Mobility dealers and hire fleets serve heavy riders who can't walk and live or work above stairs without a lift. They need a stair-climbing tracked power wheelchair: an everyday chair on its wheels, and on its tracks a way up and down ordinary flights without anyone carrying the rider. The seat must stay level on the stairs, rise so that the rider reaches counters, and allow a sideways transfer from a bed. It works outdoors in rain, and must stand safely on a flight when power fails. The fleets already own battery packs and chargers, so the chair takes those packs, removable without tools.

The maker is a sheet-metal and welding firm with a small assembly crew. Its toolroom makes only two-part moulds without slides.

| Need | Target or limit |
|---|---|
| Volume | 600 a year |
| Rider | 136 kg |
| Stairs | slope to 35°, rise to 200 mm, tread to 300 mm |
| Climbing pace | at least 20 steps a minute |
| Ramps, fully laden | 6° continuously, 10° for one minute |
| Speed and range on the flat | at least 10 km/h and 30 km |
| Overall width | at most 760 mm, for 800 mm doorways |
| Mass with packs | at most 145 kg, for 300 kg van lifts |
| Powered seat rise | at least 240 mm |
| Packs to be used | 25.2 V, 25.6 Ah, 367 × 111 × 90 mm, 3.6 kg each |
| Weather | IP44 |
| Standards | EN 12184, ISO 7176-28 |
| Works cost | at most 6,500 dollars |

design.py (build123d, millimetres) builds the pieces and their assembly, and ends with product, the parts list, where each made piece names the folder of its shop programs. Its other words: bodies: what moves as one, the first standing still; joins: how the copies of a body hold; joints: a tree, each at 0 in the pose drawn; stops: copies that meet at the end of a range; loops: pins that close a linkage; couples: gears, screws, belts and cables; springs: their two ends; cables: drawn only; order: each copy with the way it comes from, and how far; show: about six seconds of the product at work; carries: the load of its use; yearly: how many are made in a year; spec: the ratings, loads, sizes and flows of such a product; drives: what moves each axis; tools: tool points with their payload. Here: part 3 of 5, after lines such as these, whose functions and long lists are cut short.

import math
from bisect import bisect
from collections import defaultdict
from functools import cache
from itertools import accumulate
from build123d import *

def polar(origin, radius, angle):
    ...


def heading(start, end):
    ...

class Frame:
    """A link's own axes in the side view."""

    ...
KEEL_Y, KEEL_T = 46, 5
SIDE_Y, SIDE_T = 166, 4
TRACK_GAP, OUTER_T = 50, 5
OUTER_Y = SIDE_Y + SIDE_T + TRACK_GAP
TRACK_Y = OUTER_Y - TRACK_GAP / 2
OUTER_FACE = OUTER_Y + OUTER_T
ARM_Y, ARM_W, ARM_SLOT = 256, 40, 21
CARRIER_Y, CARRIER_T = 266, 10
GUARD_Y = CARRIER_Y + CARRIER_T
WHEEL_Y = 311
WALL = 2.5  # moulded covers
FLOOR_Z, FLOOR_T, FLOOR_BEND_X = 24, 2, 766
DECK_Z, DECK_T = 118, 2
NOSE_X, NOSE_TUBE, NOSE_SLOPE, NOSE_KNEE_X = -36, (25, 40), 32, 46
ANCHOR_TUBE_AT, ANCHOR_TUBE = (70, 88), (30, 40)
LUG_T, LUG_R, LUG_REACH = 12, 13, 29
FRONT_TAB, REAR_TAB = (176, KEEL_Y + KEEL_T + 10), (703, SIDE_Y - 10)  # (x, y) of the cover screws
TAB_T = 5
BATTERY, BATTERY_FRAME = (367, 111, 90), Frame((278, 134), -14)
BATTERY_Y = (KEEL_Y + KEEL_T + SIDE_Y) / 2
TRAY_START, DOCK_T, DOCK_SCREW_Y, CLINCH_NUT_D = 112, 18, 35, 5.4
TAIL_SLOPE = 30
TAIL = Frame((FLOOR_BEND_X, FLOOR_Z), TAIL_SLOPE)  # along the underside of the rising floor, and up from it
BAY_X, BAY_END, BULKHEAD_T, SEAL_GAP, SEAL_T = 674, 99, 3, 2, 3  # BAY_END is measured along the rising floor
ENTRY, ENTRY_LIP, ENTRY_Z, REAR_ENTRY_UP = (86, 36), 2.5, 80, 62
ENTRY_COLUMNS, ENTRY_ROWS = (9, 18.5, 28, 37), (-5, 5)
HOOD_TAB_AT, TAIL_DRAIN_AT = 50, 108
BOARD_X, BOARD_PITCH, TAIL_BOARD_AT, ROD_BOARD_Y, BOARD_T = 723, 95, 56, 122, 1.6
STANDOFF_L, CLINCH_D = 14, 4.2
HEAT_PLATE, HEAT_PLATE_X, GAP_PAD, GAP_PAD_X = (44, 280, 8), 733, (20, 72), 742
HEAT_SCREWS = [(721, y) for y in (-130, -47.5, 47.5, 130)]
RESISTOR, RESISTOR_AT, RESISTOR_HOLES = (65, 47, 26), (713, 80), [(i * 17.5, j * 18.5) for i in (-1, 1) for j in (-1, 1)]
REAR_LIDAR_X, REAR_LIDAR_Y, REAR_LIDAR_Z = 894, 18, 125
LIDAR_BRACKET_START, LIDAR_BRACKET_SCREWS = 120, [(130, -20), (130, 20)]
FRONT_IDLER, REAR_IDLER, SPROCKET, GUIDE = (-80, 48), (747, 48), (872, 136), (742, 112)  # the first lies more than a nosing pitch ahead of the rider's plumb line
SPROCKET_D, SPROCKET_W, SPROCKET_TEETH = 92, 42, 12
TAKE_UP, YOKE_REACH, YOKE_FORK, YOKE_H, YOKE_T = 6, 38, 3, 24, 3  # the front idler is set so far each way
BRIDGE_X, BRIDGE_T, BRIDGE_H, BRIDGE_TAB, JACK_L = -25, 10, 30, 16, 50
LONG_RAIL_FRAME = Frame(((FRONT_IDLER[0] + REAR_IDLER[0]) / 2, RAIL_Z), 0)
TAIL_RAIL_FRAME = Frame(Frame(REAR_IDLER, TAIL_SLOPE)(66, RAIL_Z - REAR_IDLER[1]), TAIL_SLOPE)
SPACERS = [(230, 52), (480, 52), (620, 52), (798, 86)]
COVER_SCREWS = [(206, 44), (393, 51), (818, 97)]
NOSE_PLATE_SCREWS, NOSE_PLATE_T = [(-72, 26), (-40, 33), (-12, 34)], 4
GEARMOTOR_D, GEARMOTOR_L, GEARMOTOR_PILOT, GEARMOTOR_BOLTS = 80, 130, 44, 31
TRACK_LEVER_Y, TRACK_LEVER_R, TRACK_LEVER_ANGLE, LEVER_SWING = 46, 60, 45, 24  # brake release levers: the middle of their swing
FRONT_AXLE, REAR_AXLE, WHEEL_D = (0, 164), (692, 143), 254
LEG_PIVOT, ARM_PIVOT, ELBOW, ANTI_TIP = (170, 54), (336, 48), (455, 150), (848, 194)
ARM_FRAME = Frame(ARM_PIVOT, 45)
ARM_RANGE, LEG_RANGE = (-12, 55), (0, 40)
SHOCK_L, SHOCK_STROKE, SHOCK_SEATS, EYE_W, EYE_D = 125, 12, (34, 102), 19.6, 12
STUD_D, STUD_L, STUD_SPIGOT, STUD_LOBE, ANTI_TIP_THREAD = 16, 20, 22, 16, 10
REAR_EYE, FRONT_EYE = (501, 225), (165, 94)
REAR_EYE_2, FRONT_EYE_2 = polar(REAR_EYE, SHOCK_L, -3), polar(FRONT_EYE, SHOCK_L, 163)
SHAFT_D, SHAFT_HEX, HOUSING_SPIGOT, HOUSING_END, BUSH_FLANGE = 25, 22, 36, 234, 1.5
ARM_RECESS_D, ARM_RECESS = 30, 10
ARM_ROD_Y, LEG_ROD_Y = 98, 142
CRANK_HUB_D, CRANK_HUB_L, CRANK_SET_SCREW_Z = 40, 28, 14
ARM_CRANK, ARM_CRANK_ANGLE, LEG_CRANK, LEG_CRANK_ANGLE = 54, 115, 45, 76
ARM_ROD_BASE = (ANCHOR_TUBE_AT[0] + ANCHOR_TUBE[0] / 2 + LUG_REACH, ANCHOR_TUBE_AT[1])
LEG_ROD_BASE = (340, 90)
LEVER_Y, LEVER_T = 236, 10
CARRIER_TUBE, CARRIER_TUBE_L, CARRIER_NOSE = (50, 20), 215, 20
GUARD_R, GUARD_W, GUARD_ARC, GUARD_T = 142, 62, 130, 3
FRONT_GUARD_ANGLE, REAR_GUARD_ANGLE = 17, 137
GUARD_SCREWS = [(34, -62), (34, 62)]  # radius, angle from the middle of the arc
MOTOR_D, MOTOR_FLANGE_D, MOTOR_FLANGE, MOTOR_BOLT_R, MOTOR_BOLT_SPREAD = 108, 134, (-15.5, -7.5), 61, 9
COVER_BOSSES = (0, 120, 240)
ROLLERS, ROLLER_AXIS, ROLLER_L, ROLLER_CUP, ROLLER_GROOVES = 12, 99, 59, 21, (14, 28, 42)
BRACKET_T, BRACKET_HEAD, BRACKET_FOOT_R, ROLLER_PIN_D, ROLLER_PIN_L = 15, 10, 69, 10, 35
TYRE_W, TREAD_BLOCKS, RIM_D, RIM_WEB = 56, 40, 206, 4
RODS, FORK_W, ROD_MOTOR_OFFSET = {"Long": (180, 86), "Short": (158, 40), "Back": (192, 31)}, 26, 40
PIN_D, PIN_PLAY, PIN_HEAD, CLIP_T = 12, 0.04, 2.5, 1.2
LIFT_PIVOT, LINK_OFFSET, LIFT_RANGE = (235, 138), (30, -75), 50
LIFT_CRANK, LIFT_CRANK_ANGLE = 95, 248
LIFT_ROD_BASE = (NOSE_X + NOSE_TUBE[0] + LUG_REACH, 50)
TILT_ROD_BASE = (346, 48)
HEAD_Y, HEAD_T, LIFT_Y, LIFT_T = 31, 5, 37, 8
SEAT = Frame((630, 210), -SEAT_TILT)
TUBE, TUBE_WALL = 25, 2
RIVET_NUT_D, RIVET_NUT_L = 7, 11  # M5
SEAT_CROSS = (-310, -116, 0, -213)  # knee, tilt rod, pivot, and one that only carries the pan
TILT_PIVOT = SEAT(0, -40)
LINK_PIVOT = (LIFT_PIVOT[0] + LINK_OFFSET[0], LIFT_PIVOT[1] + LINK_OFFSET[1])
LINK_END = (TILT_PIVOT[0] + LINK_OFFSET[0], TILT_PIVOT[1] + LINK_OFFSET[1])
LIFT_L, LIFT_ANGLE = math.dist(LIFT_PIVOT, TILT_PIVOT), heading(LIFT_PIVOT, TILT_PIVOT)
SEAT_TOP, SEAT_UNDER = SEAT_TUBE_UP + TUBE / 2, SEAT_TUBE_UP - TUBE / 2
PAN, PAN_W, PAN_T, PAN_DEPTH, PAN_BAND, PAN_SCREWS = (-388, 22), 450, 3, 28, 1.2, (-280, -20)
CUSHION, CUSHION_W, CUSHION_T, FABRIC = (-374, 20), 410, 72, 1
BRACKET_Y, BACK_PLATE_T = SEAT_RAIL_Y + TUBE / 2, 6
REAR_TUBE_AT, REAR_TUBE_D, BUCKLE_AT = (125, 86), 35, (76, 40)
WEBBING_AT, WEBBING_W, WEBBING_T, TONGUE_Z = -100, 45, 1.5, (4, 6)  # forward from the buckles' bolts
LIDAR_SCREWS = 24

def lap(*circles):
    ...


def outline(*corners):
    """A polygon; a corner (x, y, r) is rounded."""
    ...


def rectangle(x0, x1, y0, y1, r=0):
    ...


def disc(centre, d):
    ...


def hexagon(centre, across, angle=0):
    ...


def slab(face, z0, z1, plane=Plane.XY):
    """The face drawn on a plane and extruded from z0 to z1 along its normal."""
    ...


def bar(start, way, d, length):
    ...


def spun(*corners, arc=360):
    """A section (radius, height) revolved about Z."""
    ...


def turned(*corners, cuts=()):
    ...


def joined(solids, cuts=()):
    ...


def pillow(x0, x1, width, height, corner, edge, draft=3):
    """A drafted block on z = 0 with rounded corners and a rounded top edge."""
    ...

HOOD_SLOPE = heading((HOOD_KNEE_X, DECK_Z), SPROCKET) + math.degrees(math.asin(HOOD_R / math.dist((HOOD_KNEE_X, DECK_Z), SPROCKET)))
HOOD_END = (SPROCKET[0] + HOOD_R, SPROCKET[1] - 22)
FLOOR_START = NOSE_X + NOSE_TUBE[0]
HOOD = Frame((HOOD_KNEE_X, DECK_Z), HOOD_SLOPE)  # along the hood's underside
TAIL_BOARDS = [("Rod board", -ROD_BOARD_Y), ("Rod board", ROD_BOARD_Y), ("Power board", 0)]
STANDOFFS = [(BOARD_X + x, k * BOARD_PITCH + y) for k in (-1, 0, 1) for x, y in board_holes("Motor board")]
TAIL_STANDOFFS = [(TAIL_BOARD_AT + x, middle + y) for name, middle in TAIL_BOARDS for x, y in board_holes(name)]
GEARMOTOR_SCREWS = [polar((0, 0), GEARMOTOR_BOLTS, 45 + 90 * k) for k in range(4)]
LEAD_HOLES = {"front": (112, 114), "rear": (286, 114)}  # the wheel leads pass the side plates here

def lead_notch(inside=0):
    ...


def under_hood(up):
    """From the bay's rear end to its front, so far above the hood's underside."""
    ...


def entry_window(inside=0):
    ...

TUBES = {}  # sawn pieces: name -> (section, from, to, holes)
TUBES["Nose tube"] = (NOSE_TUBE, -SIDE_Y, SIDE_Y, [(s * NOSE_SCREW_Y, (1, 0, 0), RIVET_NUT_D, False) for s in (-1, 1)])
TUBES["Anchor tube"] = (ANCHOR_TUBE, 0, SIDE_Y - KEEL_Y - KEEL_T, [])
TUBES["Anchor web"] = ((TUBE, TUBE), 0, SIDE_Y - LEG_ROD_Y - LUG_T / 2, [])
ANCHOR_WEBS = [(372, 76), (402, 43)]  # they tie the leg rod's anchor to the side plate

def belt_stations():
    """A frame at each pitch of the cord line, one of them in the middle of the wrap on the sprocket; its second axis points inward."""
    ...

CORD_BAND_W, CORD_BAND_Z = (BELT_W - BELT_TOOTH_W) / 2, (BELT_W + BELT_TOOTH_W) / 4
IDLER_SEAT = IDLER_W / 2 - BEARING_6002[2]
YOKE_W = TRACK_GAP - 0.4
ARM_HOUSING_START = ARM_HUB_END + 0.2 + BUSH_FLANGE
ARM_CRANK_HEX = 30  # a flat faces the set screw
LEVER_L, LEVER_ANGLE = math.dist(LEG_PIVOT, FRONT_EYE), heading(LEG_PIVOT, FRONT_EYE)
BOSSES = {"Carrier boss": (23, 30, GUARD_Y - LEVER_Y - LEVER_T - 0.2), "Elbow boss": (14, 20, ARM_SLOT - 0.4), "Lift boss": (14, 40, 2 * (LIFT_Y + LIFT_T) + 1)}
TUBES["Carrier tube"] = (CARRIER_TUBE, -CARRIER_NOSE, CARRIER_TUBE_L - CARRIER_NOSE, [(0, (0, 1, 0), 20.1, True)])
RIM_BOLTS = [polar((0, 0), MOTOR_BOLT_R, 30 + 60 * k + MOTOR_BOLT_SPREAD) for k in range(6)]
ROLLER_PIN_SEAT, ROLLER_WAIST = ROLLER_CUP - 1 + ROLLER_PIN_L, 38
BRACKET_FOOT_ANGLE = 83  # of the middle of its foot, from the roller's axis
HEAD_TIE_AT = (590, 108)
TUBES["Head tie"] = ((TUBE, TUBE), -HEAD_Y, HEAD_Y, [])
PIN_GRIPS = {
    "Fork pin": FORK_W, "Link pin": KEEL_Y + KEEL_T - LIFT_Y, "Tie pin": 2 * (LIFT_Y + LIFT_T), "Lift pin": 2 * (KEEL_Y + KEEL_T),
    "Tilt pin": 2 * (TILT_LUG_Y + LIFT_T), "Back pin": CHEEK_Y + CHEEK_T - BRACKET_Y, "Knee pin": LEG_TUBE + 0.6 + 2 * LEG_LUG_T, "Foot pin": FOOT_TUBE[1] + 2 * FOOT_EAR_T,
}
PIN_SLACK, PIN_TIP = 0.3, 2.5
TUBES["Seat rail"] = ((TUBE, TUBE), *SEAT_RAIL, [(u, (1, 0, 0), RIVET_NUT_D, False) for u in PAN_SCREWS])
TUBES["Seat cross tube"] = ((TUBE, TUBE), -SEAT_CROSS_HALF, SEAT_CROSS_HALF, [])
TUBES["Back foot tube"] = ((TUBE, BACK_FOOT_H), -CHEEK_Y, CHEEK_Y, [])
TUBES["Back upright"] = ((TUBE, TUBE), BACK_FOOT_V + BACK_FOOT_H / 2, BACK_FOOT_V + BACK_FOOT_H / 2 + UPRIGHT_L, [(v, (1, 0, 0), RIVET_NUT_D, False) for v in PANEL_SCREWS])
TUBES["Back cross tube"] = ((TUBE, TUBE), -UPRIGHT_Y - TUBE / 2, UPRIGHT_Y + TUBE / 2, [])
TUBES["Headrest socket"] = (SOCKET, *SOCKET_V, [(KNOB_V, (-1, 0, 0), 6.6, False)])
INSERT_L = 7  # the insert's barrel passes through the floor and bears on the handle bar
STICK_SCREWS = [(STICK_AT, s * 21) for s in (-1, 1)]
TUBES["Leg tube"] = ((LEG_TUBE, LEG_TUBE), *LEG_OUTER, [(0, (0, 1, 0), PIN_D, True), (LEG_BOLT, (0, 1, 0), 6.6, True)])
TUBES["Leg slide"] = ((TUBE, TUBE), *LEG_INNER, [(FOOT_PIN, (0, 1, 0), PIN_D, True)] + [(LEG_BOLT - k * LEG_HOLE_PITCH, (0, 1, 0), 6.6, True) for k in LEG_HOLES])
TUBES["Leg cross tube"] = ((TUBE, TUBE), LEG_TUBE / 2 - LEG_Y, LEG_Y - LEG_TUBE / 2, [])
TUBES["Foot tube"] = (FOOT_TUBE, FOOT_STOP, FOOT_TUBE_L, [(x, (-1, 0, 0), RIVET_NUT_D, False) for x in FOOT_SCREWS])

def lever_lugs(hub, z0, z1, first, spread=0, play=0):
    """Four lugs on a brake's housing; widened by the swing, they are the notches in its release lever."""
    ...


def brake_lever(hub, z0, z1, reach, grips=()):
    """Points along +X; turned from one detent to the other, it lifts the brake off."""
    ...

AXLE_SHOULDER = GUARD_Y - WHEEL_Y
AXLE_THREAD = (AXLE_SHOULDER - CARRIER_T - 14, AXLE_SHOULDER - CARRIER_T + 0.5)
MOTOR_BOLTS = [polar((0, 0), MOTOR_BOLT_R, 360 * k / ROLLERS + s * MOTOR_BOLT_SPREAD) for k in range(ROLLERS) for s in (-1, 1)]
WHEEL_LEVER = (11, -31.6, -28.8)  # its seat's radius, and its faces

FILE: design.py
def hub_motor_axle():
    """Hollow axle with the brake, the wound stator and the planet carrier."""
    flats = (disc((0, 0), 16) & rectangle(-9, 9, -6, 6)).face()
    core = spun((3.5, AXLE_THREAD[0]), (6, AXLE_THREAD[0]), (6, AXLE_SHOULDER), (11, AXLE_SHOULDER), (11, -28.2), (8.5, -28.2), (8.5, -20.8), (34, -20.8), (34, -13), (18, -13), (18, -11),
                (46, -11), (46, 4), (14, 4), (14, 6), (38, 6), (38, 14.8), (8.5, 14.8), (8.5, 20), (0, 20), (0, -16), (3.5, -16))
    return joined([core, slab(flats, AXLE_THREAD[1], AXLE_SHOULDER), *lever_lugs(*WHEEL_LEVER, 0)], [bar((0, 0, AXLE_THREAD[0]), (0, 0, 1), 7, 30)])


def hub_motor_lever():
    return brake_lever(*WHEEL_LEVER, 84, [slab(rectangle(68, 84, -5, 5, 1.5), -50, WHEEL_LEVER[1])])


def hub_motor_shell():
    r, flange, (low, high) = MOTOR_D / 2, MOTOR_FLANGE_D / 2, MOTOR_FLANGE
    holes = [bar((*p, low), (0, 0, 1), 6, high - low) for p in MOTOR_BOLTS] + [bar((*polar((0, 0), MOTOR_BOLT_R, a), low), (0, 0, 1), 3.9, high - low) for a in COVER_BOSSES]
    return turned((8.53, -28), (r, -28, 4), (r, low), (flange, low), (flange, high), (r, high), (r, 23, 4), (0, 23), (0, 20.2), (8.53, 20.2), (8.53, 15), (47, 15), (47, -21), (8.53, -21), cuts=holes)


GEARMOTOR_SHOULDER = TRACK_Y - SPROCKET_W / 2 - SIDE_Y
GEARMOTOR_TIP = GEARMOTOR_SHOULDER + SPROCKET_W - 0.5
TRACK_LEVER = (GEARMOTOR_D / 2 - 5, TRACK_LEVER_Y - SIDE_Y - 2, TRACK_LEVER_Y - SIDE_Y + 2)


def gearmotor_case():
    """z = 0 is its flange; gearbox, motor and brake follow inward."""
    r, end = GEARMOTOR_D / 2, -GEARMOTOR_L
    case = spun((12.53, 3), (GEARMOTOR_PILOT / 2, 3), (GEARMOTOR_PILOT / 2, 0), (r, 0), (r, -52), (r - 2, -52), (r - 2, -104), (r - 5, -104), (r - 5, end, 3), (0, end), (0, -26), (16, -26), (16, -18), (12.53, -18))
    return joined([case, *lever_lugs(*TRACK_LEVER, TRACK_LEVER_ANGLE)], [bar((*p, 0), (0, 0, -1), 6, 14) for p in GEARMOTOR_SCREWS])


def gearmotor_shaft():
    shaft = spun((0, -25.8), (15.8, -25.8), (15.8, -18.2), (12.5, -18.2), (12.5, GEARMOTOR_SHOULDER), (10, GEARMOTOR_SHOULDER), (10, GEARMOTOR_TIP), (4, GEARMOTOR_TIP), (4, GEARMOTOR_TIP - 16), (0, GEARMOTOR_TIP - 16))
    return joined([shaft, slab(rectangle(6.5, 12.5, -3, 3), GEARMOTOR_SHOULDER + 3, GEARMOTOR_TIP - 2)])  # with its key, DIN 6885 6 x 6


def battery():
    """x runs from its front face, z up from its underside; the dock's catch drops into the groove on top."""
    length, width, height = BATTERY
    pack = slab(rectangle(-width / 2, width / 2, 0, height, 8), 0, length, Plane.YZ)
    grip = outline((1, 86), (-42, 86, 9), (-72, 22, 9), (1, 12), (1, 21), (-58, 29, 3), (-36, 77, 3), (1, 77))
    return joined([pack, slab(grip, -11, 11, Plane.XZ)], [slab(rectangle(length - 30, length - 22, -16, 16), height - 2, height + 1), slab(rectangle(length - 10, length + 1, -20.2, 20.2), 29.8, 46.2)])


DOCK_SCREW_Z, DOCK_WEB = 45, 3.5


def battery_dock():
    """Blade connector with a sprung detent, whose ramp lets go at a pull on the battery's handle; x = 0 meets the battery."""
    height = BATTERY[2]
    catch = outline((DOCK_T, 60), (DOCK_T, height + 2.2, 4), (-30, height + 2.2), (-29, height + 0.6), (-25, height - 0.8), (-23, height - 0.8), (-22.1, height + 0.1), (DOCK_T - 3, height + 0.1, 2), (DOCK_T - 3, 60))
    return joined([slab(rectangle(0, DOCK_T, -45, 45, 3), 6, 61), slab(rectangle(-9, 1, -20, 20), 30, 46), slab(catch, -14, 14, Plane.XZ)],
                  [bar((0, y, DOCK_SCREW_Z), (1, 0, 0), d, depth) for y in (-DOCK_SCREW_Y, DOCK_SCREW_Y) for d, depth in ((4.5, DOCK_T), (9, DOCK_T - DOCK_WEB))])


def dump_resistor():
    """z = 0 is its foot."""
    length, width, height = RESISTOR
    return joined([slab(rectangle(-length / 2, length / 2, -width / 2, width / 2), 0, 2.5), slab(rectangle(-13, 13, 0, height, 2), -length / 2, length / 2, Plane.YZ)],
                  [bar((*p, 0), (0, 0, 1), 4.4, 3) for p in RESISTOR_HOLES])


FRONT_LEADS = {  # the place (column, row) of each lead in the front seal, its side, and its diameter
    "left front wheel": (3, 1, -1, 7), "left rear wheel": (3, 0, -1, 7), "left arm": (2, 1, -1, 5), "left leg": (2, 0, -1, 5), "leg rest": (1, 1, -1, 5), "backrest": (1, 0, -1, 5), "left armrest": (0, 0, -1, 4),
    "right front wheel": (3, 1, 1, 7), "right rear wheel": (3, 0, 1, 7), "right arm": (2, 1, 1, 5), "right leg": (2, 0, 1, 5), "seat lift": (1, 1, 1, 5), "seat tilt": (1, 0, 1, 5), "right armrest": (0, 0, 1, 4),
    "handle": (0, 1, 1, 6),
}
FRONT_SEAL = {name: (s * ENTRY_COLUMNS[column], ENTRY_ROWS[row], d) for name, (column, row, s, d) in FRONT_LEADS.items()}
REAR_SEAL = {"track": (14, 7, 7), "LiDAR": (14, -7, 3)}  # on each side
BATTERY_SEAL = (0, 3, 7)

def lead_seal(holes):
    """Split along its rows of holes, so that leads are laid in with their plugs on."""
    half = BULKHEAD_T / 2
    return joined([slab(entry_window(), -half, half), *[slab(entry_window(-ENTRY_LIP), s * half, s * (half + ENTRY_LIP)) for s in (-1, 1)]], [bar((x, y, -10), (0, 0, 1), d, 20) for x, y, d in holes])


def hood_seal():
    """On the edges of side plates and bulkheads, uncompressed; drawn in the side view."""
    tape = slab(outline(*under_hood(-SEAL_GAP), *under_hood(SEAL_T - SEAL_GAP)[::-1]), -SIDE_Y - SIDE_T, SIDE_Y + SIDE_T)
    return joined([tape], [slab(outline((BAY_X + BULKHEAD_T, 60), TAIL(BAY_END, 0), TAIL(BAY_END, 150), (BAY_X + BULKHEAD_T, 200)), -SIDE_Y, SIDE_Y)])


def gap_pad():
    """As squeezed between the heat plate and the bridges' side of a motor board."""
    return joined([slab(rectangle(-GAP_PAD[0] / 2, GAP_PAD[0] / 2, -GAP_PAD[1] / 2, GAP_PAD[1] / 2), 0, STANDOFF_L - FLOOR_T - HEAT_PLATE[2])])


def inline_plug(cable_d, d):
    """A mated pair, along Z; the motor's half passes through the axle's seat, washer and nut."""
    half = [(cable_d / 2, 24), (cable_d / 2 + 0.6, 24), (d / 2 - 0.5, 12), (d / 2 - 0.5, 4), (d / 2, 4)]
    return turned(*half, *[(r, -z) for r, z in half[::-1]])


def charge_socket():
    """z = 0 lies on the outside of its panel."""
    return turned((0, -14), (5, -14), (5, -8), (6, -8), (6, 0), (8, 0), (8, 2), (4.5, 2), (4.5, -6), (0, -6))


def lidar_holes():
    return [bar((s * LIDAR_SCREWS / 2, 0, 0), (0, 0, 1), 4, 9) for s in (-1, 1)]


def lidar():
    """z = 0 is its foot."""
    return joined([pillow(-17, 17, 20, 22, 4, 2, 2)], lidar_holes() + [bar((s * 7, 0, 20.5), (0, 0, 1), 10, 3) for s in (-1, 1)])


def lidar_pod():
    """Hangs from the beam's web at z = 0; z runs down."""
    nose = slab(outline((-68, 40), (56, 44), (28, 83, 8), (-34, 82, 8)), -20, 20, Plane.XZ)
    return joined([slab(rectangle(-30, 30, -16, 16, 4), 0, 46), nose], lidar_holes())


def lamp():
    return pillow(-21, 21, 11, 7, 5, 3)


def buckle():
    """z = 0 lies on the bracket, with its bolt at the origin; it points along -X."""
    return joined([slab(lap((0, 0, 12), (-24, 0, 14)), 0, 3), Pos(0, 0, 0.5) * pillow(-68, -16, 42, 22, 7, 4)], [bar((0, 0, 0), (0, 0, 1), 8.5, 4), slab(rectangle(-70, -58, -16, 16), 8, 30), slab(rectangle(-70, -45, -10, 10), *TONGUE_Z)])


def belt_tongue():
    """In the buckle's own axes."""
    near, far = WEBBING_AT + WEBBING_W / 2 + 0.5, WEBBING_AT - WEBBING_W / 2 - 0.5
    return joined([slab(rectangle(far - 6, -69, -11, 11, 5), *TONGUE_Z), slab(rectangle(-70, -45, -10, 10), *TONGUE_Z)], [slab(rectangle(far, near, -2, 2), 0, 10)])


def belt_webbing():
    """Lies over the cushion from tongue to tongue; x is across the seat, and y up from the buckles."""
    foot, shoulder, up = BRACKET_Y + BACK_PLATE_T + TONGUE_Z[0] - WEBBING_T, CUSHION_W / 2 - 36.5, SEAT_TOP + PAN_T + CUSHION_T - 34 - BUCKLE_AT[1]

    def arch(out):
        return lap((-foot, 0, out), (foot, 0, out), (shoulder, up, 34 + out), (-shoulder, up, 34 + out))
    ends = [slab(rectangle(*sorted((s * foot, s * (foot + 6))), -1, 1), -WEBBING_W / 2, WEBBING_W / 2) for s in (-1, 1)]
    return joined([slab(arch(WEBBING_T).cut(arch(0), rectangle(-foot, foot, -5, 0)).face(), -WEBBING_W / 2, WEBBING_W / 2), *ends])


def buckle_button():
    return joined([slab(rectangle(-69, -58, -16, 16, 2), 8, 23)])


def anti_tip_wheel():
    half = EYE_W / 2
    return turned((EYE_D / 2 + 0.05, -half), (10, -half), (11, 2 - half), (17, 2 - half), (18, -half), (25, -half, 4), (25, half, 4), (18, half), (17, half - 2), (11, half - 2), (10, half), (EYE_D / 2 + 0.05, half))


STICK_BALL = 8


def joystick_base():
    """z = 0 lies on the fascia."""
    body = spun((0, -24), (17, -24), (17, 0), (25, 0), (25, 3), (17, 3), (17.5, 7, 1), (13, 9), (16, 12, 1), (11, 15), (7, 15), (4, STICK_BALL), (0, STICK_BALL))
    return joined([body], [Pos(0, 0, STICK_BALL) * Solid.make_sphere(6.05)] + [bar((0, y, 0), (0, 0, 1), 3.4, 4) for _, y in STICK_SCREWS])


def joystick_stick():
    return joined([Pos(0, 0, STICK_BALL) * Solid.make_sphere(6), spun((0, STICK_BALL), (2, STICK_BALL), (2, 22), (17, 22), (17, 24), (5, 32), (5, 38), (6.5, 52, 10), (5.5, 62, 3), (0, 62))])


def keypad():
    keys = [slab(rectangle(x - 4.5, x + 4.5, y - 7, y + 7, 3.5), 0, 3) for x, y in ((6, -19), (6, 0), (6, 19), (-6, -12), (-6, 12))]
    return joined([slab(rectangle(-12, 14, -29, 29, 3), 0, 1), *keys])


def screen():
    return joined([slab(rectangle(-32, 32, -28, 28, 3), 0, 1.5), slab(rectangle(-21, 21, -17, 17, 2), -9, 0)])


def stop_switch():
    return turned((0, -11), (4.5, -11), (4.5, -8), (6, -8), (6, 0), (9, 0), (9, 2), (6, 2), (6, 5), (11, 5), (11, 10, 3), (0, 10))


# ---------------------------------------------------------------- standard parts
def socket(top, across, depth):
    return slab(hexagon((0, 0), across), top - depth, top + 1)


def shank(d, length):
    lead = min(0.12 * d, 0.6)
    return [(0, -length), (d / 2 - lead, -length), (d / 2, lead - length), (d / 2, 0)]


def button_screw(d, length):
    head, high, key = {3: (5.7, 1.65, 2), 4: (7.6, 2.2, 2.5), 5: (9.5, 2.75, 3), 6: (10.5, 3.3, 4), 8: (14, 4.4, 5)}[d]
    return turned(*shank(d, length), (head / 2, 0), (head / 2, 0.15 * high), (0.36 * head, 0.8 * high, high), (0.2 * head, high), (0, high), cuts=[socket(high, key, 0.55 * high)])


def cap_screw(d, length):
    head, key = {5: (8.5, 4), 6: (10, 5)}[d]
    return turned(*shank(d, length), (head / 2, 0), (head / 2, 0.9 * d), (0.45 * head, d), (0, d), cuts=[socket(d, key, d / 2)])


def countersunk_screw(length):
    return turned(*shank(5, length)[:3], (2.5, -3.1), (5.6, 0), (0, 0), cuts=[socket(0, 3, 2)])


def tapping_screw(d, length):
    head, high = 1.88 * d, 0.83 * d
    cross = [slab(rectangle(-a, a, -b, b), high / 2, high + 1) for a, b in ((0.45 * d, 0.4), (0.4, 0.45 * d))]
    return turned((0, -length), (0.1 * d, -length), (d / 2, 0.8 * d - length), (d / 2, 0), (head / 2, 0), (head / 2, 0.58 * high), (0.34 * head, high), (0, high), cuts=cross)


def shoulder_screw(d, length, thread, reach, head, high):
    return turned(*shank(thread, length + reach)[:3], (thread / 2, -length), (d / 2 - 0.01, -length), (d / 2 - 0.01, 0), (head / 2, 0), (head / 2, high - 0.4), (head / 2 - 0.4, high), (0, high), cuts=[socket(high, d / 2, 2.5)])


def hexagon_bolt(d, length, across, high):
    return joined([spun(*shank(d, length), (0, 0)), slab(hexagon((0, 0), across), 0, high)])


def set_screw(d, length):
    return turned(*shank(d, length), (0, 0), cuts=[socket(0, d / 2, 3)])


def roller_pin():
    return turned(*shank(ROLLER_PIN_D, ROLLER_PIN_L + BRACKET_HEAD), (6.5, 0), (6.5, 2.6), (6.1, 3), (0, 3))


def knob_screw(length, d, high):
    lobes = disc((0, 0), d).cut(*[disc(polar((0, 0), 0.62 * d, 60 * k), 0.36 * d) for k in range(6)]).face()
    return joined([spun(*shank(6, length), (6, 0), (6, high), (0, high)), slab(lobes, high - 7, high)])


def clinch_nut():
    return turned((2, -0.9), (CLINCH_NUT_D / 2, -0.9), (CLINCH_NUT_D / 2, 0), (3.95, 0), (3.95, 2), (2, 2))


def nut(d, across, high, collar=0):
    with BuildPart() as piece:
        add(slab(hexagon((0, 0), across), 0, high))
        if collar:
            add(bar((0, 0, high), (0, 0, 1), across - 0.8, collar))
        add(bar((0, 0, 0), (0, 0, 1), d, high + collar), mode=Mode.SUBTRACT)
    return piece.part


def e_clip():
    """DIN 6799 10, open toward +X."""
    return joined([slab(disc((0, 0), 20).cut(disc((0, 0), 10), outline((0, -4.3), (4, -4.3), (11, -6), (11, 6), (4, 4.3), (0, 4.3))).face(), 0, CLIP_T)])


def dowel(d, length):
    return turned((0, 0), (d / 2 - 0.5, 0), (d / 2, 0.5), (d / 2, length - 0.5), (d / 2 - 0.5, length), (0, length))


def tube_plug(width, height):
    """z = 0 lies on the tube's end; its ribs are larger than the bore."""
    def pad(inside, z0, z1):
        return slab(rectangle(inside - width / 2, width / 2 - inside, inside - height / 2, height / 2 - inside, max(3 - inside, 1.2)), z0, z1)
    return joined([pad(0, 0, 1.5), pad(TUBE_WALL + 0.6, -6, 0), pad(TUBE_WALL - 0.2, -3, -2), pad(TUBE_WALL - 0.2, -5.5, -4.5)], [pad(TUBE_WALL + 2.2, -6, 0)])


def flanged_insert():
    return turned((3, 0), (3, -INSERT_L - 1), (6.5, -INSERT_L - 1), (6.5, -INSERT_L), (4, -INSERT_L), (4, 0))


def edge_guard():
    """Lines the notch through which a wheel's lead passes."""
    rim, half = rectangle(-15, 15, -9, DECK_Z - LEAD_HOLES["rear"][1]), SIDE_T / 2
    return joined([slab(rim.cut(lead_notch(1)).face(), -half - 0.8, half + 0.8)], [slab(rectangle(-20, 20, -12, 8).cut(lead_notch()).face(), -half, half)])


def flanged_bush():
    return turned((SHAFT_D / 2, -15), (14, -15), (14, 0), (17.5, 0), (17.5, BUSH_FLANGE), (SHAFT_D / 2, BUSH_FLANGE))


# ================================================================ the chair, piece by piece, in the order in which it is built
PLACES, BODIES = defaultdict(list), defaultdict(list, frame=[])
JOINS, JOINTS, LOOPS, COUPLES, SPRINGS, STOPS, DRIVES, ORDER = [], [], [], [], [], [], [], []
SIDES = {-1: "left", 1: "right"}
UP, HIGH, RAISED = [0, 0, 1], [0, 0, 260], {"seat lift": LIFT_RANGE}
ROD_RATINGS = {"Long": (8000, 7.7), "Short": (4000, 7), "Back": (8000, 7.7)}  # N and mm/s; a quarter more force at the peak
ROD_LEADS = {}  # where each push rod's lead leaves its gear case


def spot(point, y=0):
    return [round(point[0], 3), round(y, 3), round(point[1], 3)]


def way(angle, length=1):
    return spot(polar((0, 0), length, angle))


def flat(point, y, angle=0, toward=-1):
    """The piece's XY plane lies in the side view, X at that angle, and Z points toward that side."""
    return Location(Plane(origin=(point[0], y, point[1]), x_dir=Vector(*polar((0, 0), 1, angle)).rotate(Axis.X, 90), z_dir=(0, toward, 0)))


def outward(s, point, y, angle=0):
    return flat(point, s * y, angle, s)


def inward(s, point, y, angle=0):
    return flat(point, s * y, angle, -s)


def upright(point, y, angle):
    """The piece's Z points along that angle of the side view, and its X a quarter turn clockwise from it."""
    return Pos(point[0], y, point[1]) * Rot(0, 90 - angle, 0)


def across(point, angle, y=0):
    """The piece's Z points along that angle of the side view, and its X to the rider's right."""
    return upright(point, y, angle) * Rot(0, 0, 90)


def put(piece, place, body="frame"):
    PLACES[piece].append(place)
    BODIES[body].append(f"{piece}-{len(PLACES[piece])}")
    return BODIES[body][-1]


def place_of(copy):
    piece, _, number = copy.rpartition("-")
    return PLACES[piece][int(number) - 1]


def axis_of(place):
    return [round(v, 5) for v in Plane(place).z_dir]


class Steps:
    """A run of assembly steps: the chair's own, or a group's that is built aside."""

    def __init__(self, name=None):
        self.name, self.steps = name, [] if name else ORDER

    def add(self, copies, source=None, travel=60, path=None):
        copies = copies if isinstance(copies, list) else [copies]
        self.steps.append({"put": copies} | ({"path": path} if path else {"from": source, "travel": travel} if source else {}))
        return copies if len(copies) > 1 else copies[0]

    def drive(self, piece, places, body="frame", travel=30):
        """Screws, washers, nuts and pins that come in along their own Z."""
        return self.add([put(piece, place, body) for place in places], axis_of(places[0]), travel)

    def weld(self, copy, to, source, travel=60):
        JOINS.extend([copy, other, "weld"] for other in (to if isinstance(to, list) else [to]))  # MIG fillets
        return self.add(copy, source, travel)

    def join(self, copy, to, how, source, travel=40):
        JOINS.append([copy, to, how])
        return self.add(copy, source, travel)

    def pin(self, name, point, y, toward, body, clip_from=90, beyond=()):
        """A headed pin whose head lies at y, and its retaining clip; beyond is the rest of the pin's way out."""
        place = flat(point, y, clip_from + 180, toward)
        copy = self.add(put(name, place, body), path=[[0, toward * (PIN_GRIPS[name] + 4.2), 0], *beyond])
        self.join(put("Retaining clip", place * Pos(0, 0, -PIN_GRIPS[name] - PIN_SLACK - CLIP_T - 0.025), body), copy, "snap", way(clip_from), 22)
        return copy

    def fit_tube(self, tube, *ends):
        """Sets the tube's rivet nuts and plugs those of its ends: 1 the last, -1 the first."""
        (size, first, last, holes), place = TUBES[tube.rpartition("-")[0]], place_of(tube)
        body = next(name for name, members in BODIES.items() if tube in members)
        for z, inward_way, d, _ in holes:
            if d == RIVET_NUT_D:
                seat = place * Location(Plane(origin=Vector(0, 0, z) - Vector(inward_way) * size[0] / 2, z_dir=-Vector(inward_way)))
                self.join(put("Rivet nut M5", seat, body), tube, "crimp", axis_of(seat), 14)
        for end in ends:
            seat = place * (Pos(0, 0, last) if end > 0 else Pos(0, 0, first) * Rot(180, 0, 0))
            self.join(put("Tube plug {:.0f}x{:.0f}".format(*size), seat, body), tube, "press", axis_of(seat), 10)

    def done(self):
        ORDER.append({"group": self.name, "steps": self.steps})
        return "@" + self.name


chair = Steps()


def hinge(name, on, moves, point, y=0, sense=1, **more):
    JOINTS.append({"name": name, "type": "hinge", "on": on, "moves": moves, "at": spot(point, y), "axis": [0, sense, 0], **more})


def strut(name, on, to, base, tip, y, travel):
    """A push rod or shock: its case swings on one link, and its rod is pinned to another."""
    hinge(f"{name} swing", on, f"{name} case", base, y, range=[-45, 45])
    JOINTS.append({"name": f"{name} stroke", "type": "slide", "on": f"{name} case", "moves": f"{name} ram", "at": spot(tip, y), "axis": way(heading(base, tip), 1000), "range": travel})
    LOOPS.append({"between": [f"{name} ram", to], "at": spot(tip, y), "axis": [0, 1, 0]})


def push_rod(joint, kind, on, to, base, tip, y, motor_side, levers, share=1):
    """motor_side is 1 where the motor lies to the left of the rod, seen from the left of the chair; levers are the rod's least and greatest over the joint's range; share is how much of its rated current the controller allows."""
    (closed, stroke), length, name = RODS[kind], math.dist(base, tip), f"{joint} rod"
    unit = [put(f"{kind} rod case", flat(base, y, heading(base, tip), -motor_side), f"{name} case"), put(f"{kind} rod ram", flat(tip, y, heading(base, tip), -motor_side), f"{name} ram")]
    strut(name, on, to, base, tip, y, [round(closed - length, 2), round(closed + stroke - length, 2)])
    ROD_LEADS[joint] = [(f"{name} case", (place_of(unit[0]) * Pos(x, ROD_MOTOR_OFFSET, 0)).position) for x in (28, 10)]
    newtons, pace = ROD_RATINGS[kind]
    rated = int(share * newtons * levers[0] / 1000)
    DRIVES.append({"joint": joint, "by": unit, "rated": rated, "peak": int(1.25 * rated), "speed": round(math.degrees(pace / levers[1]), 1), "brake": True})
    return unit


def shock(joint, kind, colour, on, to, eye, far_eye, y):
    name, angle = f"{joint} shock", heading(eye, far_eye)
    seats = [polar(eye, along, angle) for along in SHOCK_SEATS]
    unit = [put(f"{kind} body", flat(eye, y, angle), f"{name} case"), put(f"{kind} rod", flat(eye, y, angle), f"{name} ram")]
    spring = put(f"{colour} spring", upright(seats[0], y, angle), f"{name} case")
    strut(name, on, to, eye, far_eye, y, [-SHOCK_STROKE, 0])
    SPRINGS.append({"copy": spring, "from": [f"{name} case", spot(seats[0], y)], "to": [f"{name} ram", spot(seats[1], y)]})
    return unit + [spring]


def close_stud(steps, stud_copy, body):
    """Washer and screw keep a shock's eye on its stud."""
    for piece, lift in (("Stud washer", 0), ("Screw M6x12", 2)):
        steps.drive(piece, [place_of(stud_copy) * Pos(0, 0, STUD_L + lift)], body, 15)


def release_lever(piece, name, on, case, s, point, y, middle):
    """Drawn with the brake on. Turned to its other detent it frees the wheel, and its switch bars the drive."""
    body = f"{name} brake lever"
    lever = put(piece, outward(s, point, y, middle + LEVER_SWING / 2), body)
    hinge(body, on, body, point, s * y, range=[0, LEVER_SWING], holds_by=[case, lever])
    STOPS.extend({"joint": body, "at": at, "between": [lever, case]} for at in (0, LEVER_SWING))
    return lever


FRONT_WALL, REAR_WALL = across((BAY_X + BULKHEAD_T / 2, 0), 0), across(TAIL(BAY_END + BULKHEAD_T / 2, 0), TAIL_SLOPE)


def build_tray(s, plates):
    group, y, along = Steps(f"{SIDES[s]} tray"), s * BATTERY_Y, BATTERY_FRAME.angle
    tray = group.add(put("Battery tray", upright(BATTERY_FRAME(TRAY_START, -FLOOR_T), y, along + 90)))
    nuts = group.drive("Clinch nut", [upright(BATTERY_FRAME(BATTERY[0] + DOCK_T + FLOOR_T, DOCK_SCREW_Z), y + k * DOCK_SCREW_Y, along) for k in (-1, 1)])
    JOINS.extend([*([nut, tray, "press"] for nut in nuts), *([tray, other, "weld"] for other in plates)])
    chair.add(group.done(), UP, 160)


def build_frame():
    floor = chair.add(put("Floor", Pos(FLOOR_START, 0, FLOOR_Z)))
    nose = chair.weld(put("Nose tube", flat((NOSE_X + NOSE_TUBE[0] / 2, FLOOR_Z + NOSE_TUBE[1] / 2), 0)), floor, [-1, 0, 0])
    chair.weld(put("Lift rod lug", flat((FLOOR_START, LIFT_ROD_BASE[1]), 0)), nose, UP)
    sides = []
    for s in SIDES:
        keel = chair.weld(put("Keel plate", flat((0, 0), s * (KEEL_Y + KEEL_T / 2))), [floor, nose], UP, 160)
        anchor = chair.weld(put("Leg rod anchor", flat((0, 0), s * LEG_ROD_Y)), floor, UP, 160)
        webs = [chair.weld(put("Anchor web", outward(s, point, LEG_ROD_Y + LUG_T / 2)), anchor, [0, s, 0]) for point in ANCHOR_WEBS]
        side = chair.weld(put("Side plate", flat((0, 0), s * (SIDE_Y + SIDE_T / 2))), [floor, nose, *webs], [0, s, 0])
        tube = chair.weld(put("Anchor tube", outward(s, ANCHOR_TUBE_AT, KEEL_Y + KEEL_T)), [keel, side], UP, 120)
        chair.weld(put("Arm rod lug", flat((ARM_ROD_BASE[0] - LUG_REACH, ARM_ROD_BASE[1]), s * ARM_ROD_Y)), tube, UP, 120)
        build_tray(s, [keel, side])
        for (x, y), to, turn in ((FRONT_TAB, keel, 90), (REAR_TAB, side, -90)):
            chair.weld(put("Cover tab", Pos(x, s * y, DECK_Z - TAB_T / 2) * Rot(0, 0, s * turn - 90)), to, UP)
        chair.weld(put("Cover tab", upright(HOOD(HOOD_TAB_AT, -TAB_T / 2), s * REAR_TAB[1], HOOD_SLOPE + 90) * Rot(0, 0, -90 * s - 90)), side, UP)
        tail = Plane(origin=(HOOD_END[0] - TAB_T / 2, s * REAR_TAB[1], REAR_LIDAR_Z), x_dir=(0, 0, s), z_dir=(1, 0, 0))
        chair.weld(put("Cover tab", Location(tail)), side, [1, 0, 0])
        for point in SPACERS:
            chair.weld(put("Track spacer", outward(s, point, SIDE_Y + SIDE_T)), side, [0, s, 0])
        sides.append(side)
    chair.weld(put("Front bulkhead", FRONT_WALL), [floor, *sides], UP, 120)
    chair.weld(put("Rear bulkhead", REAR_WALL), [floor, *sides], way(TAIL_SLOPE + 90), 120)
    chair.fit_tube(nose)
    for s, side in zip(SIDES, sides):
        for point in LEAD_HOLES.values():
            chair.join(put("Edge guard", flat(point, s * (SIDE_Y + SIDE_T / 2))), side, "glue", UP, 20)
    for places in ([Pos(*p, FLOOR_Z) for p in STANDOFFS], [upright(TAIL(along, 0), y, TAIL_SLOPE + 90) for along, y in TAIL_STANDOFFS]):
        JOINS.extend([post, floor, "press"] for post in chair.add([put("Clinch standoff", place) for place in places], [-v for v in axis_of(places[0])], 16))


def build_belt(s):
    group, y = Steps(f"{SIDES[s]} belt"), s * TRACK_Y
    belt = group.add(put("Track belt", flat((0, 0), y)))
    for k in (-1, 1):
        group.join(put("Cord band", flat((0, 0), y + k * CORD_BAND_Z)), belt, "overmould", [0, k, 0], 20)
    return belt, group.done()


def build_tensioner(s):
    """The jack screw pushes the front idler forward; the axle's two screws then clamp it in its slots."""
    (x, z), y, group = FRONT_IDLER, s * TRACK_Y, Steps(f"{SIDES[s]} jack")
    chair.add(put("Tension yoke", flat((x - YOKE_FORK, z), y + YOKE_W / 2)), [1, 0, 0], 20)
    group.add(put("Tension bridge", across((BRIDGE_X, z), 0, y)))
    group.drive("Jack screw", [upright((x + YOKE_REACH + JACK_L, z), y, 0)], travel=JACK_L)
    chair.add(group.done(), [0, s, 0], 70)


def build_track(s):
    side, out, y = SIDES[s], [0, s, 0], s * TRACK_Y
    angle, body = heading(SPROCKET, belt_stations()[0].origin), f"{side} sprocket"
    motor = [put("Gearmotor case", outward(s, SPROCKET, SIDE_Y)), put("Gearmotor shaft", outward(s, SPROCKET, SIDE_Y, angle), body)]
    lever = release_lever("Gearmotor lever", f"{side} track", "frame", motor[0], s, SPROCKET, SIDE_Y, TRACK_LEVER_ANGLE)
    chair.add([*motor, lever], path=[[0, -s * 52, 0], way(TAIL_SLOPE + 90, 200)])
    chair.drive("Screw M6x12", [outward(s, (SPROCKET[0] + x, SPROCKET[1] + z), SIDE_Y + SIDE_T) for x, z in GEARMOTOR_SCREWS])
    sprocket = chair.drive("Sprocket", [outward(s, SPROCKET, TRACK_Y, angle)], body, 60)
    end_screw(chair, outward(s, SPROCKET, TRACK_Y + SPROCKET_W / 2), body)
    JOINS.append([BODIES[body][-1], motor[1], "glue"])  # thread-locker; the screw only retains the sprocket, and the key drives
    hinge(f"{side} track", "frame", body, SPROCKET, y)
    DRIVES.append({"joint": f"{side} track", "by": motor, "rated": 50, "peak": 100, "speed": 200, "brake": True})
    belt, corded_belt = build_belt(s)
    for end, point in (("front", FRONT_IDLER), ("rear", REAR_IDLER)):
        name = f"{side} {end} idler"
        group = Steps(name)
        axle = group.add(put("Idler axle", flat(point, y)))
        idler = group.add(put("Idler", flat(point, y), name), out)
        for k in (-1, 1):
            place = flat(point, y + k * IDLER_SEAT, 0, k)
            rings = group.add([put("Bearing inner", place), put("Bearing outer", place, name)], [0, k, 0], 20)
            JOINS.extend([[rings[0], axle, "press"], [rings[1], idler, "press"]])
        chair.add(group.done(), out, 70)
        hinge(name, "frame", name, point, y)
        COUPLES.append({"follows": name, "drive": f"{side} track", "between": [sprocket, idler], "belt": belt})
    chair.add(put("Guide axle", flat(GUIDE, y)), out, 70)
    for point in (FRONT_IDLER, REAR_IDLER, GUIDE):
        chair.add(put("Screw M8x16", inward(s, point, SIDE_Y)), [0, -s, 0], 18, [[0, -s * 45, 0], HIGH] if point == REAR_IDLER else None)
    build_tensioner(s)
    for piece, frame in (("Long rail", LONG_RAIL_FRAME), ("Tail rail", TAIL_RAIL_FRAME)):
        chair.add(put(piece, upright(frame.origin, y, frame.angle + 90)), out, 70)
    housings = [chair.drive(piece, [outward(s, point, SIDE_Y)], travel=120) for piece, point in (("Shaft housing", LEG_PIVOT), ("Arm housing", ARM_PIVOT))]
    chair.add(corded_belt, out, 80)
    chair.add(put("Guide roller", flat(GUIDE, y), f"{side} guide roller"), out, 70)
    hinge(f"{side} guide roller", "frame", f"{side} guide roller", GUIDE, y)
    chair.add(put("Outer plate", flat((0, 0), s * (OUTER_Y + OUTER_T / 2))), out)
    chair.drive("Screw M8x16", [outward(s, point, OUTER_FACE) for point in (FRONT_IDLER, REAR_IDLER, GUIDE, *SPACERS)])
    chair.add(put(f"{side.title()} nose plate", flat((0, 0), s * (OUTER_FACE + NOSE_PLATE_T / 2))), out)
    chair.drive("Countersunk screw M5x10", [outward(s, point, OUTER_FACE + NOSE_PLATE_T) for point in NOSE_PLATE_SCREWS])
    for housing, point, start in zip(housings, (LEG_PIVOT, ARM_PIVOT), (SIDE_Y, ARM_HOUSING_START)):  # the outer plate and the cover pass over the bushes' flanges
        chair.join(put("Flanged bush", outward(s, point, HOUSING_END)), housing, "press", out)
        JOINS.append([chair.add(put("Flanged bush", inward(s, point, start)), path=[[0, -s * 40, 0], HIGH]), housing, "press"])
    chair.add(put(f"{side.title()} track cover", outward(s, (0, 0), OUTER_FACE)), out, 70)
    for piece, points in (("Black screw M5x8", COVER_SCREWS[:1]), ("Screw M5x8", COVER_SCREWS[1:])):
        chair.drive(piece, [outward(s, point, OUTER_FACE + WALL) for point in points])


def end_screw(steps, place, body, path=None):
    """Set with thread-locker, like every screw in metal that has no lock nut."""
    for piece, lift in (("End washer", 0), ("Screw M8x16", 3)):
        steps.add(put(piece, place * Pos(0, 0, lift), body), axis_of(place), 25, path)


def build_leg_shaft(s, body):
    """The shaft comes from outside; sleeve, crank and end screw from inside."""
    away = [[0, -s * 20, 0], HIGH]
    chair.add(put("Leg shaft", flat(LEG_PIVOT, 0, LEVER_ANGLE, s), body), [0, s, 0], 200)
    chair.add(put("Leg sleeve", outward(s, LEG_PIVOT, LEG_ROD_Y + LUG_T / 2), body), path=[[0, -s * 32, 0], HIGH])
    chair.add(put("Leg crank", flat(LEG_PIVOT, s * LEG_ROD_Y, LEG_CRANK_ANGLE), body), path=away)
    end_screw(chair, inward(s, LEG_PIVOT, LEG_ROD_Y - LUG_T / 2), body, away)


def build_arm_shaft(s, body):
    crank = outward(s, ARM_PIVOT, ARM_ROD_Y, ARM_CRANK_ANGLE)
    chair.add(put("Arm shaft", flat(ARM_PIVOT, 0, ARM_CRANK_ANGLE + ARM_CRANK_HEX, s), body), [0, s, 0], 200)
    chair.add(put("Arm crank", crank, body), path=[[0, -s * (CRANK_HUB_L + 2), 0], HIGH])
    end_screw(chair, inward(s, ARM_PIVOT, ARM_ROD_Y - LUG_T / 2), body, [[0, -s * 20, 0], HIGH])
    chair.drive("Set screw M8x8", [crank * Pos(SHAFT_HEX / 2 + 8, 0, CRANK_SET_SCREW_Z) * Rot(0, 90, 0)], body, 15)


def hub_motor(s, axle, on, name, angle, lever_angle):
    wheel, group = outward(s, axle, WHEEL_Y, angle), Steps(name)
    motor = [put("Hub motor axle", outward(s, axle, WHEEL_Y), on), put("Hub motor shell", wheel, name)]
    group.add([*motor, release_lever("Hub motor lever", name, on, motor[0], s, axle, WHEEL_Y, lever_angle)])
    hinge(name, on, name, axle, s * WHEEL_Y)
    DRIVES.append({"joint": name, "by": motor, "rated": 11.4, "peak": 30, "speed": 1500, "brake": True})
    return wheel, group


FRONT_PLUG, REAR_PLUG = Frame(polar(FRONT_AXLE, 46, -79), -79), Frame((560, ELBOW[1] - CARRIER_TUBE[0] / 2 - 6), 180)
PLUG_Y = {FRONT_PLUG: 234.5, REAR_PLUG: ARM_Y}


def close_wheel(s, wheel, group, cover, screw, axle, on, guard_angle, plug):
    out = [0, s, 0]
    group.add(put(cover, wheel, group.name), out)
    group.drive(screw, [wheel * Pos(*polar((0, 0), MOTOR_BOLT_R, a), MOTOR_FLANGE[0]) * Rot(180, 0, 0) for a in COVER_BOSSES], group.name)
    chair.add(put("Mudguard", inward(s, axle, GUARD_Y, guard_angle), on), out)
    chair.drive("Screw M5x10", [outward(s, polar(axle, r, guard_angle + a), GUARD_Y + GUARD_T) for r, a in GUARD_SCREWS], on)
    chair.add(group.done(), out, 100)
    chair.drive("Washer M12", [inward(s, axle, CARRIER_Y)], on, 15)
    chair.drive("Axle nut", [inward(s, axle, CARRIER_Y - 2.5)], on, 13)
    chair.add(put("Motor plug", upright(plug.origin, s * PLUG_Y[plug], plug.angle), on), [0, -s, 0], 12)


def build_omni_wheel(s, on):
    name = f"{SIDES[s]} front wheel"
    wheel, group = hub_motor(s, FRONT_AXLE, on, name, 8, 180)
    units = []
    for k in range(ROLLERS):
        roller = f"{SIDES[s]} roller {k + 1}"
        seat = wheel * Rot(0, 0, 360 * k / ROLLERS - BRACKET_FOOT_ANGLE)
        place, unit = seat * Pos(0, ROLLER_AXIS, 0) * Rot(0, -90, 0), Steps(roller)
        core = unit.add(put("Roller core", place, roller))
        unit.join(put("Roller tread", place, roller), core, "overmould", axis_of(place), 65)
        bracket = unit.add(put("Roller bracket", seat, name), [-v for v in axis_of(place)], 40)
        unit.join(put("Roller pin", place * Pos(0, 0, ROLLER_PIN_SEAT), name), bracket, "press", axis_of(place), 55)  # with retaining compound
        units.append(unit.done())
        JOINTS.append({"name": roller, "type": "hinge", "on": name, "moves": roller, "at": list((place * Pos(0, 0, ROLLER_WAIST)).position), "axis": axis_of(place)})
    group.add(units, [0, s, 0])  # nested into a ring, then slid onto the motor
    group.drive("Cap screw M6x25", [wheel * Pos(*p, BRACKET_T / 2) for p in MOTOR_BOLTS], name)
    close_wheel(s, wheel, group, "Hub cap", "Tapping screw 3.5x32", FRONT_AXLE, on, FRONT_GUARD_ANGLE, FRONT_PLUG)


def build_rear_wheel(s, on):
    name = f"{SIDES[s]} rear wheel"
    wheel, group = hub_motor(s, REAR_AXLE, on, name, 0, 0)
    rim = group.add(put("Rim", wheel, name), [0, s, 0])
    group.drive("Screw M6x12", [wheel * Pos(*p, MOTOR_FLANGE[1] + RIM_WEB) for p in RIM_BOLTS], name)
    group.join(put("Tyre", wheel, name), rim, "glue", [0, s, 0], 70)
    close_wheel(s, wheel, group, "Wheel disc", "Tapping screw 3.5x19", REAR_AXLE, on, REAR_GUARD_ANGLE, REAR_PLUG)

def build_front_leg(s):
    side, out = SIDES[s], [0, s, 0]
    leg, carrier, spring = f"{side} leg", f"{side} front carrier", f"{side} front spring"
    build_leg_shaft(s, leg)
    hinge(leg, "frame", leg, LEG_PIVOT, s * TRACK_Y, -1, range=list(LEG_RANGE))
    tip = polar(LEG_PIVOT, LEG_CRANK, LEG_CRANK_ANGLE)
    chair.add(push_rod(leg, "Short", "frame", leg, LEG_ROD_BASE, tip, s * LEG_ROD_Y, 1, (40, 45)), UP, 200)
    for point, end in ((LEG_ROD_BASE, "case"), (tip, "ram")):
        chair.pin("Fork pin", point, s * (LEG_ROD_Y - FORK_W / 2), -s, f"{leg} rod {end}")
    group = Steps(f"{side} leg lever")
    lever = group.add(put("Leg lever", flat(LEG_PIVOT, s * (LEVER_Y + LEVER_T / 2), LEVER_ANGLE), leg))
    near_stud = group.weld(put("Shock stud", outward(s, FRONT_EYE, LEVER_Y + LEVER_T), leg), lever, out)
    chair.add(group.done(), out)
    group = Steps(carrier)
    cheek = group.add(put("Front carrier", flat((0, 0), s * (CARRIER_Y + CARRIER_T / 2)), carrier))
    hub = group.weld(put("Carrier boss", inward(s, LEG_PIVOT, GUARD_Y), carrier), cheek, [0, -s, 0])
    far_stud = group.weld(put("Shock stud", inward(s, FRONT_EYE_2, CARRIER_Y), carrier), cheek, [0, -s, 0])
    group.join(put("Bush 20x25", inward(s, LEG_PIVOT, GUARD_Y - 2), carrier), hub, "press", out)
    group.add(shock(spring, "Front shock", "Red", leg, carrier, FRONT_EYE, FRONT_EYE_2, s * ARM_Y), [0, -s, 0])
    close_stud(group, far_stud, carrier)
    chair.add(group.done(), out, 70)
    end_screw(chair, outward(s, LEG_PIVOT, GUARD_Y + 0.3), leg)
    close_stud(chair, near_stud, leg)
    hinge(spring, leg, carrier, LEG_PIVOT, s * (CARRIER_Y - 5), range=[0, 20])
    build_omni_wheel(s, carrier)


def build_rear_arm(s):
    side, out, y = SIDES[s], [0, s, 0], s * ARM_Y
    arm, carrier, spring = f"{side} arm", f"{side} rear carrier", f"{side} rear spring"
    build_arm_shaft(s, arm)
    hinge(arm, "frame", arm, ARM_PIVOT, s * TRACK_Y, range=list(ARM_RANGE), after=RAISED)
    tip = polar(ARM_PIVOT, ARM_CRANK, ARM_CRANK_ANGLE)
    chair.add(push_rod(arm, "Long", "frame", arm, ARM_ROD_BASE, tip, s * ARM_ROD_Y, -1, (43, 54)), UP, 200)
    for point, end in ((ARM_ROD_BASE, "case"), (tip, "ram")):
        chair.pin("Fork pin", point, s * (ARM_ROD_Y - FORK_W / 2), -s, f"{arm} rod {end}")
    group = Steps(arm)
    tube = group.add(put("Carrier tube", upright(ELBOW, y, 0), carrier))
    hub = group.weld(put("Elbow boss", flat(ELBOW, y + BOSSES["Elbow boss"][2] / 2), carrier), tube, out)  # dressed flush
    cheek = group.weld(put("Rear carrier", flat((0, 0), s * (CARRIER_Y + CARRIER_T / 2)), carrier), tube, out)
    far_stud = group.weld(put("Shock stud", inward(s, REAR_EYE_2, CARRIER_Y), carrier), cheek, [0, -s, 0])
    group.fit_tube(tube, -1, 1)
    group.join(put("Bush 12x20", flat(ELBOW, y + 10), carrier), hub, "press", out)
    group.add(put("Anti-tip wheel", flat(ANTI_TIP, y), f"{side} anti-tip wheel"), [0, -s, 0])
    group.drive("Shoulder screw", [inward(s, ANTI_TIP, CARRIER_Y - 20)], carrier, 35)
    group.add(shock(spring, "Shock", "Bright", arm, carrier, REAR_EYE, REAR_EYE_2, y), [0, -s, 0])
    close_stud(group, far_stud, carrier)
    link = group.add(put(f"{side.title()} rear arm", flat(ARM_PIVOT, y, ARM_FRAME.angle), arm), way(160), 100)
    for point, piece in ((ELBOW, "Black dowel 12x40"), (REAR_EYE, "Dowel 12x40")):
        group.join(put(piece, flat(point, y + ARM_W / 2), arm), link, "press", out, 45)
    chair.add(group.done(), out, 70)
    end_screw(chair, outward(s, ARM_PIVOT, ARM_Y + ARM_W / 2 - ARM_RECESS), arm)
    chair.join(put("Arm cap", outward(s, ARM_PIVOT, ARM_Y + ARM_W / 2), arm), link, "press", out)
    hinge(spring, arm, carrier, ELBOW, y, -1, range=[0, 8.5])
    hinge(f"{side} anti-tip wheel", carrier, f"{side} anti-tip wheel", ANTI_TIP, y)
    build_rear_wheel(s, carrier)


TILT_ROD_TIP = SEAT(SEAT_CROSS[1], SEAT_UNDER - LUG_REACH)


def build_lift():
    """A parallelogram: the lift arm above, two links below, and the lift head that carries the seat and its tilt rod."""
    group = Steps("lift head")
    tie = group.add(put("Head tie", flat(HEAD_TIE_AT, 0), "lift head"))
    cheeks = [group.weld(put("Lift head", flat((0, 0), s * (HEAD_Y + HEAD_T / 2)), "lift head"), tie, [0, s, 0]) for s in SIDES]
    group.add(push_rod("seat tilt", "Long", "lift head", "seat", TILT_ROD_BASE, TILT_ROD_TIP, 0, 1, (46, 116)), UP, 200)
    for s in SIDES:
        group.add(put("Head sleeve", inward(s, TILT_ROD_BASE, HEAD_Y - 0.1), "lift head"), [-1, 0, 0])
    dowel_pin = group.drive("Head dowel", [flat(TILT_ROD_BASE, 35)], "lift head", 75)
    JOINS.extend([dowel_pin, cheek, "press"] for cheek in cheeks)
    for s, side in SIDES.items():
        name = f"{side} lift link"
        link = group.add(put("Lift link", flat(LINK_PIVOT, s * (LIFT_Y + LIFT_T / 2), LIFT_ANGLE), name), [0, s, 0])
        for point in (LINK_PIVOT, LINK_END):
            group.join(put("Bush 12x8", outward(s, point, LIFT_Y), name), link, "press", [0, s, 0])
        hinge(name, "frame", name, LINK_PIVOT, s * (LIFT_Y + LIFT_T / 2), -1, range=[0, LIFT_RANGE])
        LOOPS.append({"between": [name, "lift head"], "at": spot(LINK_END, s * (LIFT_Y + LIFT_T / 2)), "axis": [0, 1, 0]})
    group.pin("Tie pin", LINK_END, -LIFT_Y - LIFT_T, -1, "lift head", 0)
    chair.add(group.done(), UP, 300)
    for s in SIDES:
        chair.pin("Link pin", LINK_PIVOT, s * (KEEL_Y + KEEL_T), s, "frame")
    group, half = Steps("lift arm"), BOSSES["Lift boss"][2] / 2
    hub = group.add(put("Lift boss", flat(LIFT_PIVOT, half), "lift arm"))
    group.weld(put("Lift crank", flat(LIFT_PIVOT, 0, LIFT_CRANK_ANGLE), "lift arm"), hub, [0, 1, 0], 70)
    cheeks = {s: group.weld(put("Lift arm", flat(LIFT_PIVOT, s * (LIFT_Y + LIFT_T / 2), LIFT_ANGLE), "lift arm"), hub, [0, s, 0]) for s in SIDES}
    for s in SIDES:
        group.join(put("Bush 12x20", inward(s, LIFT_PIVOT, half), "lift arm"), hub, "press", [0, s, 0])
        group.join(put("Bush 12x8", outward(s, TILT_PIVOT, LIFT_Y), "lift arm"), cheeks[s], "press", [0, s, 0])
    chair.add(group.done(), UP, 300)
    chair.pin("Lift pin", LIFT_PIVOT, -KEEL_Y - KEEL_T, -1, "frame")
    hinge("seat lift", "frame", "lift arm", LIFT_PIVOT, 0, -1, range=[0, LIFT_RANGE])
    hinge("lift head", "lift arm", "lift head", TILT_PIVOT, range=[0, LIFT_RANGE])
    tip = polar(LIFT_PIVOT, LIFT_CRANK, LIFT_CRANK_ANGLE)
    chair.add(push_rod("seat lift", "Long", "frame", "lift arm", LIFT_ROD_BASE, tip, 0, 1, (84, 95)), UP, 300)
    chair.pin("Fork pin", LIFT_ROD_BASE, -FORK_W / 2, -1, "seat lift rod case")
    chair.pin("Fork pin", tip, -FORK_W / 2, -1, "seat lift rod ram", beyond=[way(120, 40), HIGH])


def build_electrics():
    along, tilt, normal = BATTERY_FRAME.angle, BATTERY_FRAME.angle + 90, TAIL_SLOPE + 90
    for s in SIDES:
        y = s * BATTERY_Y
        chair.add(put("Battery dock", upright(BATTERY_FRAME(BATTERY[0], 0), y, tilt)), UP, 160)
        chair.drive("Screw M4x8", [upright(BATTERY_FRAME(BATTERY[0] + DOCK_T - DOCK_WEB, DOCK_SCREW_Z), y + k * DOCK_SCREW_Y, along + 180) for k in (-1, 1)], travel=300)
    heat_plate = chair.drive("Heat plate", [Pos(HEAT_PLATE_X, 0, FLOOR_Z + FLOOR_T + HEAT_PLATE[2] / 2)], travel=200)
    chair.drive("Screw M4x8", [upright((x, FLOOR_Z), y, -90) for x, y in HEAT_SCREWS])
    pads = chair.drive("Gap pad", [Pos(GAP_PAD_X, k * BOARD_PITCH, FLOOR_Z + FLOOR_T + HEAT_PLATE[2]) for k in (-1, 0, 1)], travel=200)
    JOINS.extend([pad, heat_plate, "glue"] for pad in pads)
    chair.drive("Motor board", [Pos(BOARD_X, k * BOARD_PITCH, FLOOR_Z + STANDOFF_L) * Rot(0, 0, 180) for k in (-1, 0, 1)], travel=200)
    chair.drive("Screw M3x6", [Pos(*p, FLOOR_Z + STANDOFF_L + BOARD_T) for p in STANDOFFS], travel=200)
    for piece, y in TAIL_BOARDS:  # the rod boards pass inboard of the hood's tabs
        chair.add(put(piece, upright(TAIL(TAIL_BOARD_AT, STANDOFF_L), y, normal)), path=[way(normal, 30), *([[0, -y / 4, 0]] if y else []), way(normal, 170)])
    chair.drive("Screw M3x6", [upright(TAIL(along, STANDOFF_L + BOARD_T), y, normal) for along, y in TAIL_STANDOFFS], travel=20)
    for s in SIDES:
        foot = inward(s, RESISTOR_AT, SIDE_Y)
        chair.add(put("Dump resistor", foot), path=[[0, -s * 24, 0], HIGH])
        chair.drive("Screw M4x6", [foot * Pos(*p, 2.5) for p in RESISTOR_HOLES])
    seals = [("Front seal", FRONT_WALL * Pos(0, ENTRY_Z)), *[("Battery seal", FRONT_WALL * Pos(s * BATTERY_Y, ENTRY_Z)) for s in SIDES]]
    chair.add([put(piece, place) for piece, place in seals], path=[[6, 0, 0], HIGH])
    chair.add(put("Rear seal", REAR_WALL * Pos(0, REAR_ENTRY_UP)), path=[way(TAIL_SLOPE, -6), way(normal, 200)])
    group = Steps("rear LiDARs")
    group.add(put("LiDAR bracket", upright(TAIL(LIDAR_BRACKET_START, FLOOR_T), 0, normal)))
    for s in SIDES:
        group.drive("LiDAR", [across((REAR_LIDAR_X, REAR_LIDAR_Z), 0, s * REAR_LIDAR_Y)])
        group.drive("Screw M4x8", [upright((REAR_LIDAR_X - BULKHEAD_T, REAR_LIDAR_Z), s * REAR_LIDAR_Y + k * LIDAR_SCREWS / 2, 180) for k in (-1, 1)])
    chair.add(group.done(), UP, 200)
    chair.drive("Screw M4x6", [upright(TAIL(along, 0), y, normal + 180) for along, y in LIDAR_BRACKET_SCREWS])
